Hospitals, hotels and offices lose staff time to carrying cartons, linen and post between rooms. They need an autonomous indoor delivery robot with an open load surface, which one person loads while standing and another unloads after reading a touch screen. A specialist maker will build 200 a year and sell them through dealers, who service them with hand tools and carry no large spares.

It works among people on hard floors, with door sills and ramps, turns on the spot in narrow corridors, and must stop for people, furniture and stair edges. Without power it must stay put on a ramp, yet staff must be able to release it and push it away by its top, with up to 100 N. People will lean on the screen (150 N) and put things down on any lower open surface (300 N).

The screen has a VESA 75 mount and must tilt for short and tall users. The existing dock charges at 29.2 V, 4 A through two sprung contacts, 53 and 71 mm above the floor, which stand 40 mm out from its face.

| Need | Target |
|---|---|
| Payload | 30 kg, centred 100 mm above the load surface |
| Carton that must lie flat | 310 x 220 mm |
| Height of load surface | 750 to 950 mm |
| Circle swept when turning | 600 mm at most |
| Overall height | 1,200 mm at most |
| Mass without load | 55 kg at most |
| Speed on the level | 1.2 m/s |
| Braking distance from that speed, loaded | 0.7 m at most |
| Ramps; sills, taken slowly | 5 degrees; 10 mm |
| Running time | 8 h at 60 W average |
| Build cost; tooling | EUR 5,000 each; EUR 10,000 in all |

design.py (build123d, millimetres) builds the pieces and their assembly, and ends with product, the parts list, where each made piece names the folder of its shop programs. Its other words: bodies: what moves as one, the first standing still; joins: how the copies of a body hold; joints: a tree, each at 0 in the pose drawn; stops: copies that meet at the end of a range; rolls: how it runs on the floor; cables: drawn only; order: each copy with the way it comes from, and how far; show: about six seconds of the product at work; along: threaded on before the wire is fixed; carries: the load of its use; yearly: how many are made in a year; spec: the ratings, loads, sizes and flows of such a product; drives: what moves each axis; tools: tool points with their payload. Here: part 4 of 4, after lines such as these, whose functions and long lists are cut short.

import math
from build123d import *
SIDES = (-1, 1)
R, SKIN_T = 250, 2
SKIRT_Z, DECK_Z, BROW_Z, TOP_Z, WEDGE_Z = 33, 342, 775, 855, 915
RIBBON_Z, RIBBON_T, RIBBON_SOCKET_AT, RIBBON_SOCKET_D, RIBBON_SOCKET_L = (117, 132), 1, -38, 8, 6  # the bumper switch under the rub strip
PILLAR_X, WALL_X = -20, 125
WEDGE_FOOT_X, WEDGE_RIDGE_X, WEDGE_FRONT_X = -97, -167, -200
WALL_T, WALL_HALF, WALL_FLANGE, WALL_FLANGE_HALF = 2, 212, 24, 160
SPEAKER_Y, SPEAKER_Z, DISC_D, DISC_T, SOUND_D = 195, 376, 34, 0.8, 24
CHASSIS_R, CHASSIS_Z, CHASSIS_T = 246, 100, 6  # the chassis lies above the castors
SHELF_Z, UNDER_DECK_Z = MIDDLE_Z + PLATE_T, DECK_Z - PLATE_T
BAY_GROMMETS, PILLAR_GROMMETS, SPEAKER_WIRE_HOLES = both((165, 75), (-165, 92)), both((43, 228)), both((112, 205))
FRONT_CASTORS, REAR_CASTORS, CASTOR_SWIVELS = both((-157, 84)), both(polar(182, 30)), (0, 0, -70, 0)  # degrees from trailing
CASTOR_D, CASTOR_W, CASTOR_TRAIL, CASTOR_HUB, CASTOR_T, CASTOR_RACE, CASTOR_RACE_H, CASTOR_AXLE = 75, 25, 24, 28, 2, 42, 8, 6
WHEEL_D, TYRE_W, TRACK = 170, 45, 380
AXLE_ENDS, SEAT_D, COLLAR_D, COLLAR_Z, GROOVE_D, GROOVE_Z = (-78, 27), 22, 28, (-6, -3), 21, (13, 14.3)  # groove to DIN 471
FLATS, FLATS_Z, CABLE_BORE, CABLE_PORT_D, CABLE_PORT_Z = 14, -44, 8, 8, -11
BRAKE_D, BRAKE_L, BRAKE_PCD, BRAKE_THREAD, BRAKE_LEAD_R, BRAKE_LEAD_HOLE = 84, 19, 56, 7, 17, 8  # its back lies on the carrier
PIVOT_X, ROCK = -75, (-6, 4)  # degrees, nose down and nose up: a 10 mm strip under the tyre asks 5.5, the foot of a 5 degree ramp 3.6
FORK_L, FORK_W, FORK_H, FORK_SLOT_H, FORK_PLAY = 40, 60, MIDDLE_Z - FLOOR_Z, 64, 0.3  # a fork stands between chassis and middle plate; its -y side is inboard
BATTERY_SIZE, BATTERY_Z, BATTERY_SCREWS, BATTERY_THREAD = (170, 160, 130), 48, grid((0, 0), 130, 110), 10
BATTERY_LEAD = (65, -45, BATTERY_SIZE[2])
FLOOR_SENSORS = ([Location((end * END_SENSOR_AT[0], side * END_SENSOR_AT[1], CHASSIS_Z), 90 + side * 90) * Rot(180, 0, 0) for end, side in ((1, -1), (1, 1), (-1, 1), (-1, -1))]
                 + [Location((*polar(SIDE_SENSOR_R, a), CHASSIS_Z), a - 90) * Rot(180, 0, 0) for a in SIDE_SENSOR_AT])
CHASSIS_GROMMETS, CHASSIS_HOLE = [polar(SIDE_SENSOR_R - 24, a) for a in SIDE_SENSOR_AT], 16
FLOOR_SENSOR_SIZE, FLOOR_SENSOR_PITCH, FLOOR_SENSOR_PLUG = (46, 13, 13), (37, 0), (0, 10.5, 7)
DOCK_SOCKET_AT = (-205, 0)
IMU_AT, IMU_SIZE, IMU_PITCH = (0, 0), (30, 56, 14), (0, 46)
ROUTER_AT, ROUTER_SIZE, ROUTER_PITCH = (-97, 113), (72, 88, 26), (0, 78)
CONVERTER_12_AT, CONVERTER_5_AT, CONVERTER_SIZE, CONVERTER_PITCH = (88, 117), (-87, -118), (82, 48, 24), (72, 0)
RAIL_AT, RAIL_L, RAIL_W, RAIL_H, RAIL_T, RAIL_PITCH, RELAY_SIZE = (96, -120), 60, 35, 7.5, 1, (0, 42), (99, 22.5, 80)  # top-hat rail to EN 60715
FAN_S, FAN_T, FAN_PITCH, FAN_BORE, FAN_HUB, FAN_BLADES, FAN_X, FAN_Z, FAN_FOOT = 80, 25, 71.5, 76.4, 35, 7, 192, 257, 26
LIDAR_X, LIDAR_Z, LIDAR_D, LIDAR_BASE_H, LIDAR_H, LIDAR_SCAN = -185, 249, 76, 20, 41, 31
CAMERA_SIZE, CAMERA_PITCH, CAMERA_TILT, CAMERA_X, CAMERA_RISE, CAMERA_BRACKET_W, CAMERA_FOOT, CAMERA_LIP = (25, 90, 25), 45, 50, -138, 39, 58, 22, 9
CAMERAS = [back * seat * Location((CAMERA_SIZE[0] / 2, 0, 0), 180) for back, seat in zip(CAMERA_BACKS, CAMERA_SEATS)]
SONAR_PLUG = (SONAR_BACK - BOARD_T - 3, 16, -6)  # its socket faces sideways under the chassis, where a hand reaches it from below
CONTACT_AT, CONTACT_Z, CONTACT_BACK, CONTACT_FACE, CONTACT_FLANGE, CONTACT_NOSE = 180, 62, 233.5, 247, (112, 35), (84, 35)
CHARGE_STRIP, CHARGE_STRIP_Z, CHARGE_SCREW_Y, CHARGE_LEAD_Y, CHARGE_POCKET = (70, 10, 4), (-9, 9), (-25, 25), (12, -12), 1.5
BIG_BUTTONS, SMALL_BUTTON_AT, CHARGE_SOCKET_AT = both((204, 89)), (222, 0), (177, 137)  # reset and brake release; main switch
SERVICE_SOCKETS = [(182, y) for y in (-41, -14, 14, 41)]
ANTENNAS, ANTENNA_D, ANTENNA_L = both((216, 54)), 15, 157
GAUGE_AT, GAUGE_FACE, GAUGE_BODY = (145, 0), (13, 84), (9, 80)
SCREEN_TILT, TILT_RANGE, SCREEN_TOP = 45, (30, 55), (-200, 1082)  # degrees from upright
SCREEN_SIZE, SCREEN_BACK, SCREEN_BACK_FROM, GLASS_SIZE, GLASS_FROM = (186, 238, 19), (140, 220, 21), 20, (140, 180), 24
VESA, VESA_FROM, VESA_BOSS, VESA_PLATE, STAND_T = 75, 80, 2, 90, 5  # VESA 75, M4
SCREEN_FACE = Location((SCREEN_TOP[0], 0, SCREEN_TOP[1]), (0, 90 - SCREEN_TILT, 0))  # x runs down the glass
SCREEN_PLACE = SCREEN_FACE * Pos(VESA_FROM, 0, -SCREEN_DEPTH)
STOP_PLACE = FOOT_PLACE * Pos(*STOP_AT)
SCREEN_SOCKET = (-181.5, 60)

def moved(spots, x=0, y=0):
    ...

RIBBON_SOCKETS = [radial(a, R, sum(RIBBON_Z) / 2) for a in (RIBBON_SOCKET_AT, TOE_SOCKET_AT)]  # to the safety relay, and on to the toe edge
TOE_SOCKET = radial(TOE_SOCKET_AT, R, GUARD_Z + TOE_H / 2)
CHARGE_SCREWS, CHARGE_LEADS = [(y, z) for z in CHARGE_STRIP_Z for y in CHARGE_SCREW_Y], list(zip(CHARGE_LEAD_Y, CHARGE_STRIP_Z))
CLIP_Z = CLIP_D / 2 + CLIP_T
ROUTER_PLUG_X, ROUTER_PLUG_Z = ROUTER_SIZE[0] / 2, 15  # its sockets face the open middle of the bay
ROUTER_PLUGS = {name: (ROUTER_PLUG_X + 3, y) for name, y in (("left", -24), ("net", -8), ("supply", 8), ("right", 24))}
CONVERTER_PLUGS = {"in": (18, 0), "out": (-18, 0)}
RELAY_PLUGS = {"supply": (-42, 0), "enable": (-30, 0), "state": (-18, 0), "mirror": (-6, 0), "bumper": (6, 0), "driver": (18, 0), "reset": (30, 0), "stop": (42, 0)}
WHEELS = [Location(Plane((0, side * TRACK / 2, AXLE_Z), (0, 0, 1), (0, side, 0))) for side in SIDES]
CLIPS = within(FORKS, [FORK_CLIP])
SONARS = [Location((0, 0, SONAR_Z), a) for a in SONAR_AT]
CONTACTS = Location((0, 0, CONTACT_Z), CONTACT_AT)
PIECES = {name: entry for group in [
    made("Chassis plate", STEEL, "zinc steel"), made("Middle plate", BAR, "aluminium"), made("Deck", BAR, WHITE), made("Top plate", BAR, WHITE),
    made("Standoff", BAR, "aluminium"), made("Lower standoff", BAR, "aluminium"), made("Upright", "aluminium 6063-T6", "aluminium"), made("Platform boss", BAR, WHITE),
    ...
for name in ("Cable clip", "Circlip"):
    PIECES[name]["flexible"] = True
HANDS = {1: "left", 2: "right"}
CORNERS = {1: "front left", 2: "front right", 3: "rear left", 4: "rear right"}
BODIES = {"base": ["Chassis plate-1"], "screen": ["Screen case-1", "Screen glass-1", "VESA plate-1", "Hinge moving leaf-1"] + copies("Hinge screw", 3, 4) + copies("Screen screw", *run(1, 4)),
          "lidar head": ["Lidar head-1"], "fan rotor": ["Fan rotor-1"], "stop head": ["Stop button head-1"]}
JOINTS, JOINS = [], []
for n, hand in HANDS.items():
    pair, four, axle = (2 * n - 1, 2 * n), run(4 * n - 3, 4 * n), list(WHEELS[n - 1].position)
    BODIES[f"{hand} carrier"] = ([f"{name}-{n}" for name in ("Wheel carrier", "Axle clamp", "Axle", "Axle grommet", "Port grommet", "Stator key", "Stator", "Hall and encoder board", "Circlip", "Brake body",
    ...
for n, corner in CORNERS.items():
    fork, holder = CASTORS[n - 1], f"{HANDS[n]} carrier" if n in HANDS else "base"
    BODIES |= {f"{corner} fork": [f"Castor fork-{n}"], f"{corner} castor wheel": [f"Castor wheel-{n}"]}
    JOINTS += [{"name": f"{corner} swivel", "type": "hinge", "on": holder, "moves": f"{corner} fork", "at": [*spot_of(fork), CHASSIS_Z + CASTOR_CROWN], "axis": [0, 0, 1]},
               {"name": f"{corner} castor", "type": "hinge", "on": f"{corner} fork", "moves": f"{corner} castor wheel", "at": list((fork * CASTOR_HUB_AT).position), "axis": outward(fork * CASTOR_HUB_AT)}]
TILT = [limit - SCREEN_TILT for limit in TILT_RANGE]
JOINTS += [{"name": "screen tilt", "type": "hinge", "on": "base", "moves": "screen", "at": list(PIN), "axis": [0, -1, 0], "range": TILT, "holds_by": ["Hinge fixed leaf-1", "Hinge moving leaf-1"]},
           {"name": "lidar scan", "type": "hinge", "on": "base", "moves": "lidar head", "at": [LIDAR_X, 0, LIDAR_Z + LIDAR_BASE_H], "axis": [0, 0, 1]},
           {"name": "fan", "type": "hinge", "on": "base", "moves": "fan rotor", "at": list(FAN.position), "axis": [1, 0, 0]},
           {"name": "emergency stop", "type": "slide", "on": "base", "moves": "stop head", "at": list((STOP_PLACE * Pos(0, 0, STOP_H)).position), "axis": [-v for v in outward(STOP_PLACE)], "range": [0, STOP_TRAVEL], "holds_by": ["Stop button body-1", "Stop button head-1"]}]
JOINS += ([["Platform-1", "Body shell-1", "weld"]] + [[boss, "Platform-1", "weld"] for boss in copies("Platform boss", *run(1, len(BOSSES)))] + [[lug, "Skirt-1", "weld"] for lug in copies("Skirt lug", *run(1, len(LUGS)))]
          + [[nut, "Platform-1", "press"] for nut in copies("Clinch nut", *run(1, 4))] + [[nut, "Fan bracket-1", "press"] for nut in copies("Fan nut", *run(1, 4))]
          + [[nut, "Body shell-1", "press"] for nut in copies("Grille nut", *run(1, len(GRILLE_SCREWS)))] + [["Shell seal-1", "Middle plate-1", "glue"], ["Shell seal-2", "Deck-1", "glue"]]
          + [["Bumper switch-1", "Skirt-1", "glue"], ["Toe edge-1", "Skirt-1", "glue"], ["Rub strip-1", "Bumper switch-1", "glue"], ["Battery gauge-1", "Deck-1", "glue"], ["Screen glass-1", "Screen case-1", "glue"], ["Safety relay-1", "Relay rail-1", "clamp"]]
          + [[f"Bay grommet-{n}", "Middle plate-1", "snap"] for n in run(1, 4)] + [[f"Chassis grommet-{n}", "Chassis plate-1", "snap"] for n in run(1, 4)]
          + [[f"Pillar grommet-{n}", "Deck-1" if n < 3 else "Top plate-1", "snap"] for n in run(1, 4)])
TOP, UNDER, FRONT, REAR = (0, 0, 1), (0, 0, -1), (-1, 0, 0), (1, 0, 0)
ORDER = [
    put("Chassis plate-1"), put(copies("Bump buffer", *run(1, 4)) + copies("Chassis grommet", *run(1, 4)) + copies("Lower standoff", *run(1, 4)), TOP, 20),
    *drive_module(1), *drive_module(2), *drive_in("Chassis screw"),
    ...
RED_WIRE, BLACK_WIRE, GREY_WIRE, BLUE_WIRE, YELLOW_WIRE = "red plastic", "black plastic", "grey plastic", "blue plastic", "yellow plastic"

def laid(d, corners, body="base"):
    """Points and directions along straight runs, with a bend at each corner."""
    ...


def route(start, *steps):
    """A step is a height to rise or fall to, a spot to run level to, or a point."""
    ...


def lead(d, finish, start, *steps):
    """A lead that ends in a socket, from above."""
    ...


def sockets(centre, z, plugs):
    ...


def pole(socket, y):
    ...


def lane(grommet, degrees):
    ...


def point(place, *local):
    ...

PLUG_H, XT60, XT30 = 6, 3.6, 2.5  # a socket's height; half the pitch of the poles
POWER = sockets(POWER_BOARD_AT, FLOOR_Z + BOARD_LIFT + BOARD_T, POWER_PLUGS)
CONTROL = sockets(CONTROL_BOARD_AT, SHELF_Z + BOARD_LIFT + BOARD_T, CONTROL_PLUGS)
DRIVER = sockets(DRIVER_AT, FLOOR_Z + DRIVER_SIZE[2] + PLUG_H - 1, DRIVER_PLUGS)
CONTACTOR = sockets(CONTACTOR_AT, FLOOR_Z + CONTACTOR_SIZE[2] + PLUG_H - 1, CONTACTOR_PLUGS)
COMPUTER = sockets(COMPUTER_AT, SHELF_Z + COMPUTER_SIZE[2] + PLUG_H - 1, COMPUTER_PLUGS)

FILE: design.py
ROUTER = sockets(ROUTER_AT, SHELF_Z + ROUTER_PLUG_Z, ROUTER_PLUGS)
VOLTS_12, VOLTS_5 = (sockets(centre, SHELF_Z + CONVERTER_SIZE[2] + PLUG_H - 1, CONVERTER_PLUGS) for centre in (CONVERTER_12_AT, CONVERTER_5_AT))
RELAY = sockets(RAIL_AT, SHELF_Z + RELAY_SIZE[2] + 3 + PLUG_H, RELAY_PLUGS)
REAR_LEFT, FRONT_LEFT, REAR_RIGHT, FRONT_RIGHT = BAY_GROMMETS
BUTTON_FOOT, SOCKET_END = DECK_Z - 30, RIBBON_T / 2 - RIBBON_SOCKET_L


def hub_lead(n, d, finish, start, beside, out, reach, socket):
    """Out of the hub, through a free quarter turn that takes the rocker's swing, and through the clip. beside and out: its place in the bundle; reach: how far past the clip it turns."""
    wheel, side = WHEELS[n - 1], SIDES[n - 1]
    x, y, z = point(CLIPS[n - 1], -beside, 0, CLIP_Z + out)
    loop = abs(y) - TRACK / 2
    corners = [point(wheel, rise, -side * beside, along) for rise, along in start + [(start[-1][0], loop), (32, loop)]]
    return {"d": d, "finish": finish, "through": laid(d, corners, f"{HANDS[n]} carrier") + laid(d, route((x + FORK_L / 2, y, z), (x - reach, y), socket[:2], socket[2]))}


THROUGH_AXLE = [(22, CABLE_PORT_Z + 0.9), (-2, CABLE_PORT_Z + 0.9), (0, AXLE_ENDS[0] + 10)]


def battery_lead(side, finish):
    x, y, z = point(Pos(0, 0, BATTERY_Z), *BATTERY_LEAD)
    return lead(4, finish, (x, y + side * XT60, z + 2), 196, pole(POWER["battery"], side * XT60))


def sonar_lead(n, *steps):
    x, y, z = SONAR_PLUG
    return lead(3, GREY_WIRE, *[point(SONARS[n - 1], x, y + reach, z) for reach in (0, 16)], *steps, CONTROL[f"sonar {n}"])


def floor_lead(n, *steps):
    """It rises through the end of the nearest sonar's notch."""
    x, y, z = FLOOR_SENSOR_PLUG
    sensor, side = FLOOR_SENSORS[n - 1], (-1) ** n
    return lead(2.5, GREY_WIRE, *[point(sensor, -side * aside, y + reach, z) for aside, reach in ((0, 0), (0, 14), (8, 32))], *steps, CONTROL[f"floor {n}"])


def side_floor_lead(n, *steps):
    """It rises through its grommet in the chassis."""
    return lead(2.5, GREY_WIRE, point(FLOOR_SENSORS[n - 1], *FLOOR_SENSOR_PLUG), CHASSIS_GROMMETS[n - 5], *steps, CONTROL[f"floor {n}"])


def camera_lead(n, y, across, *steps):
    """across: its place in the pillar's grommets."""
    return lead(4, BLACK_WIRE, *[point(CAMERAS[n - 1], CAMERA_SIZE[0] / 2 + reach, y, CAMERA_SIZE[2] / 2) for reach in (0, 30)], *steps[:1], moved(PILLAR_GROMMETS, across)[0], *steps[1:], COMPUTER[f"camera {n}"])


def router_lead(d, finish, name, *steps):
    x, y, z = ROUTER[name]
    return {"d": d, "finish": finish, "through": laid(d, route((x, y, z), *steps))}


def speaker_lead(n, *steps):
    hole, y = SPEAKER_WIRE_HOLES[n - 1], SIDES[n - 1] * (SPEAKER_Y + 3)
    x = WALL_X - WALL_T - 4.2
    return lead(2, RED_WIRE, (x, y, SPEAKER_Z - 6), SPEAKER_Z - 14, (*hole, DECK_Z + 6), *steps, CONTROL[f"speaker {n}"])


# The screen has a short lead to the coupler in the wedge; the long one is pulled from the coupler through the hand hole before the body lifts off, and so is the stop button's lead from its contacts
SCREEN_LEAD = {"d": 4.5, "finish": BLACK_WIRE, "through": laid(4.5, [point(SCREEN_PLACE, -20, SCREEN_SOCKET[1], z) for z in (VESA_BOSS, -10)], "screen") + laid(4.5, route((*SCREEN_SOCKET, WEDGE_Z + 25), WEDGE_Z + 1.5))}

# Supply rails
#   25.6 V pack, 30 A main fuse and shunt on the power board
#     drive branch: contactor, dual driver (15 A a channel, 30 A peak); each hub motor takes 5 A rated and 12 A peak on three 0.75 mm2 PTFE wires, with its Hall sensors and encoder on a lead of their own
#       the driver's brake outputs hold the spring brakes open (0.5 A each, then a quarter of that); with no supply they close
#     2 A fuse and the right big button, the brake release, ahead of main switch and contactor: it feeds the driver's input that forces both brakes open (1 A), and a push of 25 N then rolls the robot
#       it works after any stop and with the main switch off; with a flat pack the hand charger feeds it. Its second pole tells the control board, which then keeps the drives off
#     7.5 A fuse and the small button, the main switch; behind it
#       5 A fuse: 12 V 8 A converter, for the computer (2.1 A), the screen (0.6 A, over USB-C) and the router (0.4 A); the computer's USB feeds the lidar (0.5 A) and the two cameras (0.4 A each)
#       3 A fuse: 5 V 5 A converter, for the control board (2 A fuse), and through it speakers, fan (0.5 A resettable fuse), and sonars, floor sensors, inertial unit and gauge (another)
#       2 A fuse: safety relay; the stop button's two contacts, the bumper switch, the toe edge in series with it, or the control board open it, and the left big button resets it, if the contactor's mirror contact is closed
#         at once it opens the driver's quick-stop input; 1.5 s later it takes the torque off and drops the contactor's coil (0.2 A), and the brakes close
#         on a reset the power board charges the driver's capacitors through 10 ohms, and pulls in the contactor 0.3 s later
#     7.5 A fuse and a blocking diode each: charge from the dock strips or the deck socket, 29.2 V 4 A
#   The 5 mm leads have two cores of 0.75 mm2, good for 10 A: more than their fuse or converter passes
#   The control board hears the computer over RS-232 and commands the driver over CAN. It opens the safety relay before any contact: when lidar, cameras or sonars find something
#     inside the stopping distance, when a floor sensor finds no floor, and when the computer falls silent or its own watchdog runs out
# The fixed leads are tied in looms to the standoffs and uprights; they are drawn singly and without the ties
CABLES = [
    *[battery_lead(side, finish) for side, finish in zip(SIDES, (BLACK_WIRE, RED_WIRE))],
    lead(4, RED_WIRE, pole(POWER["drive"], -XT60), 196, (191, 78), CONTACTOR["in"]),  # on both XT60 plugs, plus is the pole nearer the main fuse
    lead(4, RED_WIRE, point(Pos(CONTACTOR["out"]), -1.5, 0, 0), 190, (90, 40), DRIVER["plus"]),
    lead(4, BLACK_WIRE, pole(POWER["drive"], XT60), 190, DRIVER["minus"]),
    lead(3, YELLOW_WIRE, POWER["contactor"], 152, (98, 80), 180, (98, 128), CONTACTOR["coil"]),
    lead(2, RED_WIRE, point(Pos(POWER["contactor"]), 4, 0, 0), 177, point(Pos(CONTACTOR["out"]), 2.5, 0, 0)),
    *[hub_lead(n, 3.2, BLACK_WIRE, THROUGH_AXLE, -1.3, 0, 36, DRIVER[f"motor {n}"]) for n in HANDS],
    *[hub_lead(n, 2.4, GREY_WIRE, THROUGH_AXLE, 1.3, 1.3, 26, DRIVER[f"encoder {n}"]) for n in HANDS],
    *[hub_lead(n, 2.4, RED_WIRE, [(BRAKE_LEAD_R, FLATS_Z)], 1.3, -1.3, 46, DRIVER[f"brake {n}"]) for n in HANDS],
    *[lead(2.6, finish, *[point(CONTACTS, x, y, z) for x in (CONTACT_FACE - CHARGE_POCKET, CONTACT_BACK - 10)], pole((*DOCK_SOCKET_AT, CHASSIS_Z - 1.5), side * XT30))
      for side, finish, (y, z) in zip(SIDES, (BLACK_WIRE, RED_WIRE), CHARGE_LEADS)],
    lead(5, RED_WIRE, (*DOCK_SOCKET_AT, CHASSIS_Z + 20), 184, (-140, -58), (80, -58), POWER["dock"]),
    lead(5, RED_WIRE, (*CHARGE_SOCKET_AT, DECK_Z - 22), 270, lane(REAR_RIGHT, 320), 174, (150, -25), POWER["socket"]),
    lead(5, RED_WIRE, POWER["12 V"], 166, (144, 8), lane(REAR_RIGHT, 250), 264, VOLTS_12["in"]),
    lead(3.5, RED_WIRE, POWER["5 V"], 195, (-60, -40), (-130, -80), lane(FRONT_LEFT, 0), 252, (-110, -140), VOLTS_5["in"]),
    lead(3, RED_WIRE, POWER["relay"], 152, (146, -10), lane(REAR_LEFT, 135), 328, (60, -95), RELAY["supply"]),
    lead(3, GREY_WIRE, POWER["sense"], 184, (-100, 40), lane(FRONT_RIGHT, 300), 248, (-125, 70), (-125, 40), CONTROL["sense"]),
    lead(5, RED_WIRE, pole(VOLTS_12["out"], -6), 290, COMPUTER["supply"]),
    router_lead(5, RED_WIRE, "supply", (-8, 121), 270, pole(VOLTS_12["out"], 6)[:2], VOLTS_12["out"][2]),
    lead(4.5, RED_WIRE, VOLTS_5["out"], 255, CONTROL["supply"]),
    lead(3, YELLOW_WIRE, *[point(STOP_PLACE, 0, 0, z) for z in (-47, -60)], 800, moved(PILLAR_GROMMETS, y=4.5)[0], 314, RELAY["stop"]),
    lead(2.5, YELLOW_WIRE, (*BIG_BUTTONS[0], BUTTON_FOOT), 290, (156, -104), 318, RELAY["reset"]),
    lead(3, YELLOW_WIRE, RELAY["enable"], 333, (80, -98), lane(REAR_LEFT, 90), 158, (150, 20), POWER["enable"]),
    lead(2.5, YELLOW_WIRE, RELAY["mirror"], 318, (90, -104), lane(REAR_LEFT, 45), 183, (180, 60), (180, 126), CONTACTOR["mirror"]),
    lead(3, YELLOW_WIRE, RELAY["driver"], 310, (120, -100), lane(REAR_LEFT, 180), 189, (-110, -70), DRIVER["stop"]),
    lead(2.5, YELLOW_WIRE, *[point(RIBBON_SOCKETS[0], 0, 0, z) for z in (SOCKET_END, -22)], 180, lane(REAR_LEFT, 225), 324, RELAY["bumper"]),
    {"d": 2.5, "finish": YELLOW_WIRE, "through": laid(2.5, [point(socket, 0, 0, z) for socket, depths in ((TOE_SOCKET, (SOCKET_END, -17)), (RIBBON_SOCKETS[1], (-17, SOCKET_END))) for z in depths])},
    lead(2.5, YELLOW_WIRE, RELAY["state"], 310, (50, -145), (10, -115), 244, CONTROL["relay"]),
    lead(5, BLUE_WIRE, (*SMALL_BUTTON_AT, BUTTON_FOOT), 293, (230, -45), lane(REAR_LEFT, 0), 166, POWER["switch"]),
    lead(2.5, BLUE_WIRE, pole((*BIG_BUTTONS[1], BUTTON_FOOT), 4), 296, (140, 100), (-12, 88), 240, CONTROL["button"]),
    lead(3.5, RED_WIRE, pole((*BIG_BUTTONS[1], BUTTON_FOOT), -4), 280, REAR_RIGHT, 150, point(Pos(POWER["release"]), -4, 0, 0)),
    lead(3.5, RED_WIRE, point(Pos(POWER["release"]), 4, 0, 0), 160, (140, 44), (104, 56, 194), (-110, 56), DRIVER["release"]),
    lead(3, BLUE_WIRE, (*GAUGE_AT, DECK_Z - 14), 314, (-15, 32), 242, CONTROL["gauge"]),
    lead(2.5, BLACK_WIRE, (FAN_X + FAN_T / 2, FAN_S / 2, FAN_Z), (FAN_X + FAN_T / 2, 60), (185, 94), (60, 92), (20, 92, 252), (-60, 72), CONTROL["fan"]),
    lead(3, GREY_WIRE, (*IMU_AT, SHELF_Z + IMU_SIZE[2] + PLUG_H - 1), 242, CONTROL["imu"]),
    lead(3.5, GREY_WIRE, DRIVER["bus"], 176, lane(FRONT_LEFT, 70), 250, CONTROL["drive"]),
    lead(3.5, GREY_WIRE, CONTROL["computer"], 248, (16, 9), 284, COMPUTER["control"]),
    sonar_lead(1, 156, lane(REAR_LEFT, 315), 236, (140, -92), (0, -88)),
    sonar_lead(2, 150, (205, 88), 176, lane(REAR_RIGHT, 20), 244, (135, 80), (0, 78)),
    sonar_lead(3, 180, lane(FRONT_RIGHT, 130), 240, (-114, 66)),
    sonar_lead(4, 176, lane(FRONT_LEFT, 250), 258, (-114, -68)),
    floor_lead(1, 140, lane(REAR_LEFT, 270), 230, (140, -98), (0, -95), (-80, -75)),
    floor_lead(2, 160, lane(REAR_RIGHT, 70), 232, (140, 89), (0, 89), (-45, 62)),
    floor_lead(3, 172, lane(FRONT_RIGHT, 210), 234, (-164, 74), (-126, 68), (-126, 20)),
    floor_lead(4, 172, lane(FRONT_LEFT, 160), 234, (-165, -75), (-126, -70), (-126, -30)),
    side_floor_lead(5, 172, REAR_LEFT, 242, (154, -104), (20, -100)),
    side_floor_lead(6, 192, lane(REAR_RIGHT, 150), 238, (20, 82)),
    side_floor_lead(7, 186, lane(FRONT_RIGHT, 50), 256, (-110, 50)),
    side_floor_lead(8, 186, lane(FRONT_LEFT, 305), 238, (-120, -80)),
    speaker_lead(1, 325, (60, -180), (-20, -110), 248),
    speaker_lead(2, 325, (60, 180), (-20, 110), 247),
    lead(3.5, BLACK_WIRE, (LIDAR_X + LIDAR_D / 2 + 3, 0, LIDAR_Z + 6), (-120, 0), (14, -20), 284, COMPUTER["lidar"]),
    camera_lead(1, -36, -3, (-110, -180), 318, (20, -170), (20, -70)),
    camera_lead(2, -36, 3, (-100, -150), 306, (30, -170), (30, -90)),
    SCREEN_LEAD,
    lead(4.5, BLACK_WIRE, (*SCREEN_SOCKET, WEDGE_Z - 20), 820, (-110, 180), PILLAR_GROMMETS[1], 312, (20, 150), (20, 70), COMPUTER["screen"]),
    router_lead(4, BLUE_WIRE, "net", (0, 105), 300, COMPUTER["router"][:2], COMPUTER["router"][2]),
    *[lead(3.5, BLACK_WIRE, (*spot, DECK_Z - 20), 302, COMPUTER[f"service {n}"]) for n, spot in enumerate(SERVICE_SOCKETS, 1)],
    router_lead(2.5, BLACK_WIRE, "left", (-22, 89), 308, (-22, -40), (150, -58), ANTENNAS[0], DECK_Z - 14),
    router_lead(2.5, BLACK_WIRE, "right", (-22, 137), 306, (150, 66), ANTENNAS[1], DECK_Z - 14),
]


def scene(seconds, roll, swivel, **moves):
    last = SHOW[-1]["move"] if SHOW else {}
    turned_by = math.degrees(abs(roll - last.get("roll", 0)) / (CASTOR_D / 2))
    running = {"lidar scan": 720 * seconds, "fan": 1440 * seconds} | {f"{corner} castor": turned_by for corner in CORNERS.values()}
    SHOW.append({"seconds": seconds, "move": {"roll": roll} | {f"{corner} swivel": swivel - drawn for corner, drawn in zip(CORNERS.values(), CASTOR_SWIVELS)}
                 | {joint: round(last.get(joint, 0) + angle) for joint, angle in running.items()} | {joint.replace("_", " "): value for joint, value in moves.items()}})


SHOW = []
scene(0.6, 150, 0)
scene(2, 1300, 0)
for tilt in TILT:
    scene(1, 1300, 0, screen_tilt=tilt)
scene(0.8, 1200, 180, screen_tilt=0)
scene(1.4, 900, 180)

product = {
    "name": "Indoor delivery robot",
    "yearly": 200,
    "pieces": PIECES,
    "bodies": BODIES,
    "joins": JOINS,
    "joints": JOINTS,
    "stops": [{"joint": "screen tilt", "at": limit, "between": ["VESA plate-1", "Screen stand-1"]} for limit in TILT]
    + [{"joint": f"{hand} suspension", "at": limit, "between": [f"Castor arm-{n}", f"Bump buffer-{k}"]} for n, hand in HANDS.items() for k, limit in enumerate(ROCK, 2 * n - 1)],
    "rolls": {"along": [-1, 0, 0], "wheels": [[f"{hand} wheel", f"Tyre-{n}"] for n, hand in HANDS.items()]},
    # 810 degrees a second on 170 mm tyres is 1.2 m/s, and on ramps it keeps to 0.6. It keeps to 0.3 over sills and the ends of ramps, backward, and wherever the lower camera doesn't see floor ahead; to 0.15 until the castors have swung round, and to 0.1 downhill where only the floor sensors watch
    "drives": [{"joint": f"{hand} wheel", "by": [f"Stator-{n}", f"Magnet ring-{n}"], "rated": 4, "peak": 10, "speed": 810, "brake": True} for n, hand in HANDS.items()]
    + [{"joint": "lidar scan", "by": ["Lidar base-1", "Lidar head-1"], "rated": 0.02, "peak": 0.04, "speed": 3600, "brake": False},
       {"joint": "fan", "by": ["Fan frame-1", "Fan rotor-1"], "rated": 0.004, "peak": 0.008, "speed": 18000, "brake": False}],
    # With the castors swivelled the worst way and the load's centre 100 above the platform, from x = 0 to 82, all wheels stay down to 6.9 degrees backward and 8 forward or sideways (13 backward when empty)
    # Beyond that it leans 2.5 degrees on the buffers and stands to 11; a hard stop while backing down the ramp with the load aft rocks it onto them, and it comes back
    "tools": [{"on": "Platform-1", "at": [(WEDGE_FOOT_X + R) / 2, 0, TOP_Z], "payload_kg": 30}],
    "carries": [{"on": ["Platform-1"], "newtons": 300}],
    "cables": CABLES,
    "order": ORDER,
    "show": SHOW,
    "spec": {"size": [None, None, SCREEN_TOP[1]], "grams": 45000, "volts": 25.6, "watts": 60, "run_hours": 8, "mates": [["VESA plate-1", "VESA 75"]],
             "loads": [{"on": "Screen case-1", "newtons": 150, "way": list(UNDER), "at": point(SCREEN_FACE, SCREEN_SIZE[0] - 10, 0, 0)}]},  # someone leans on the screen
}
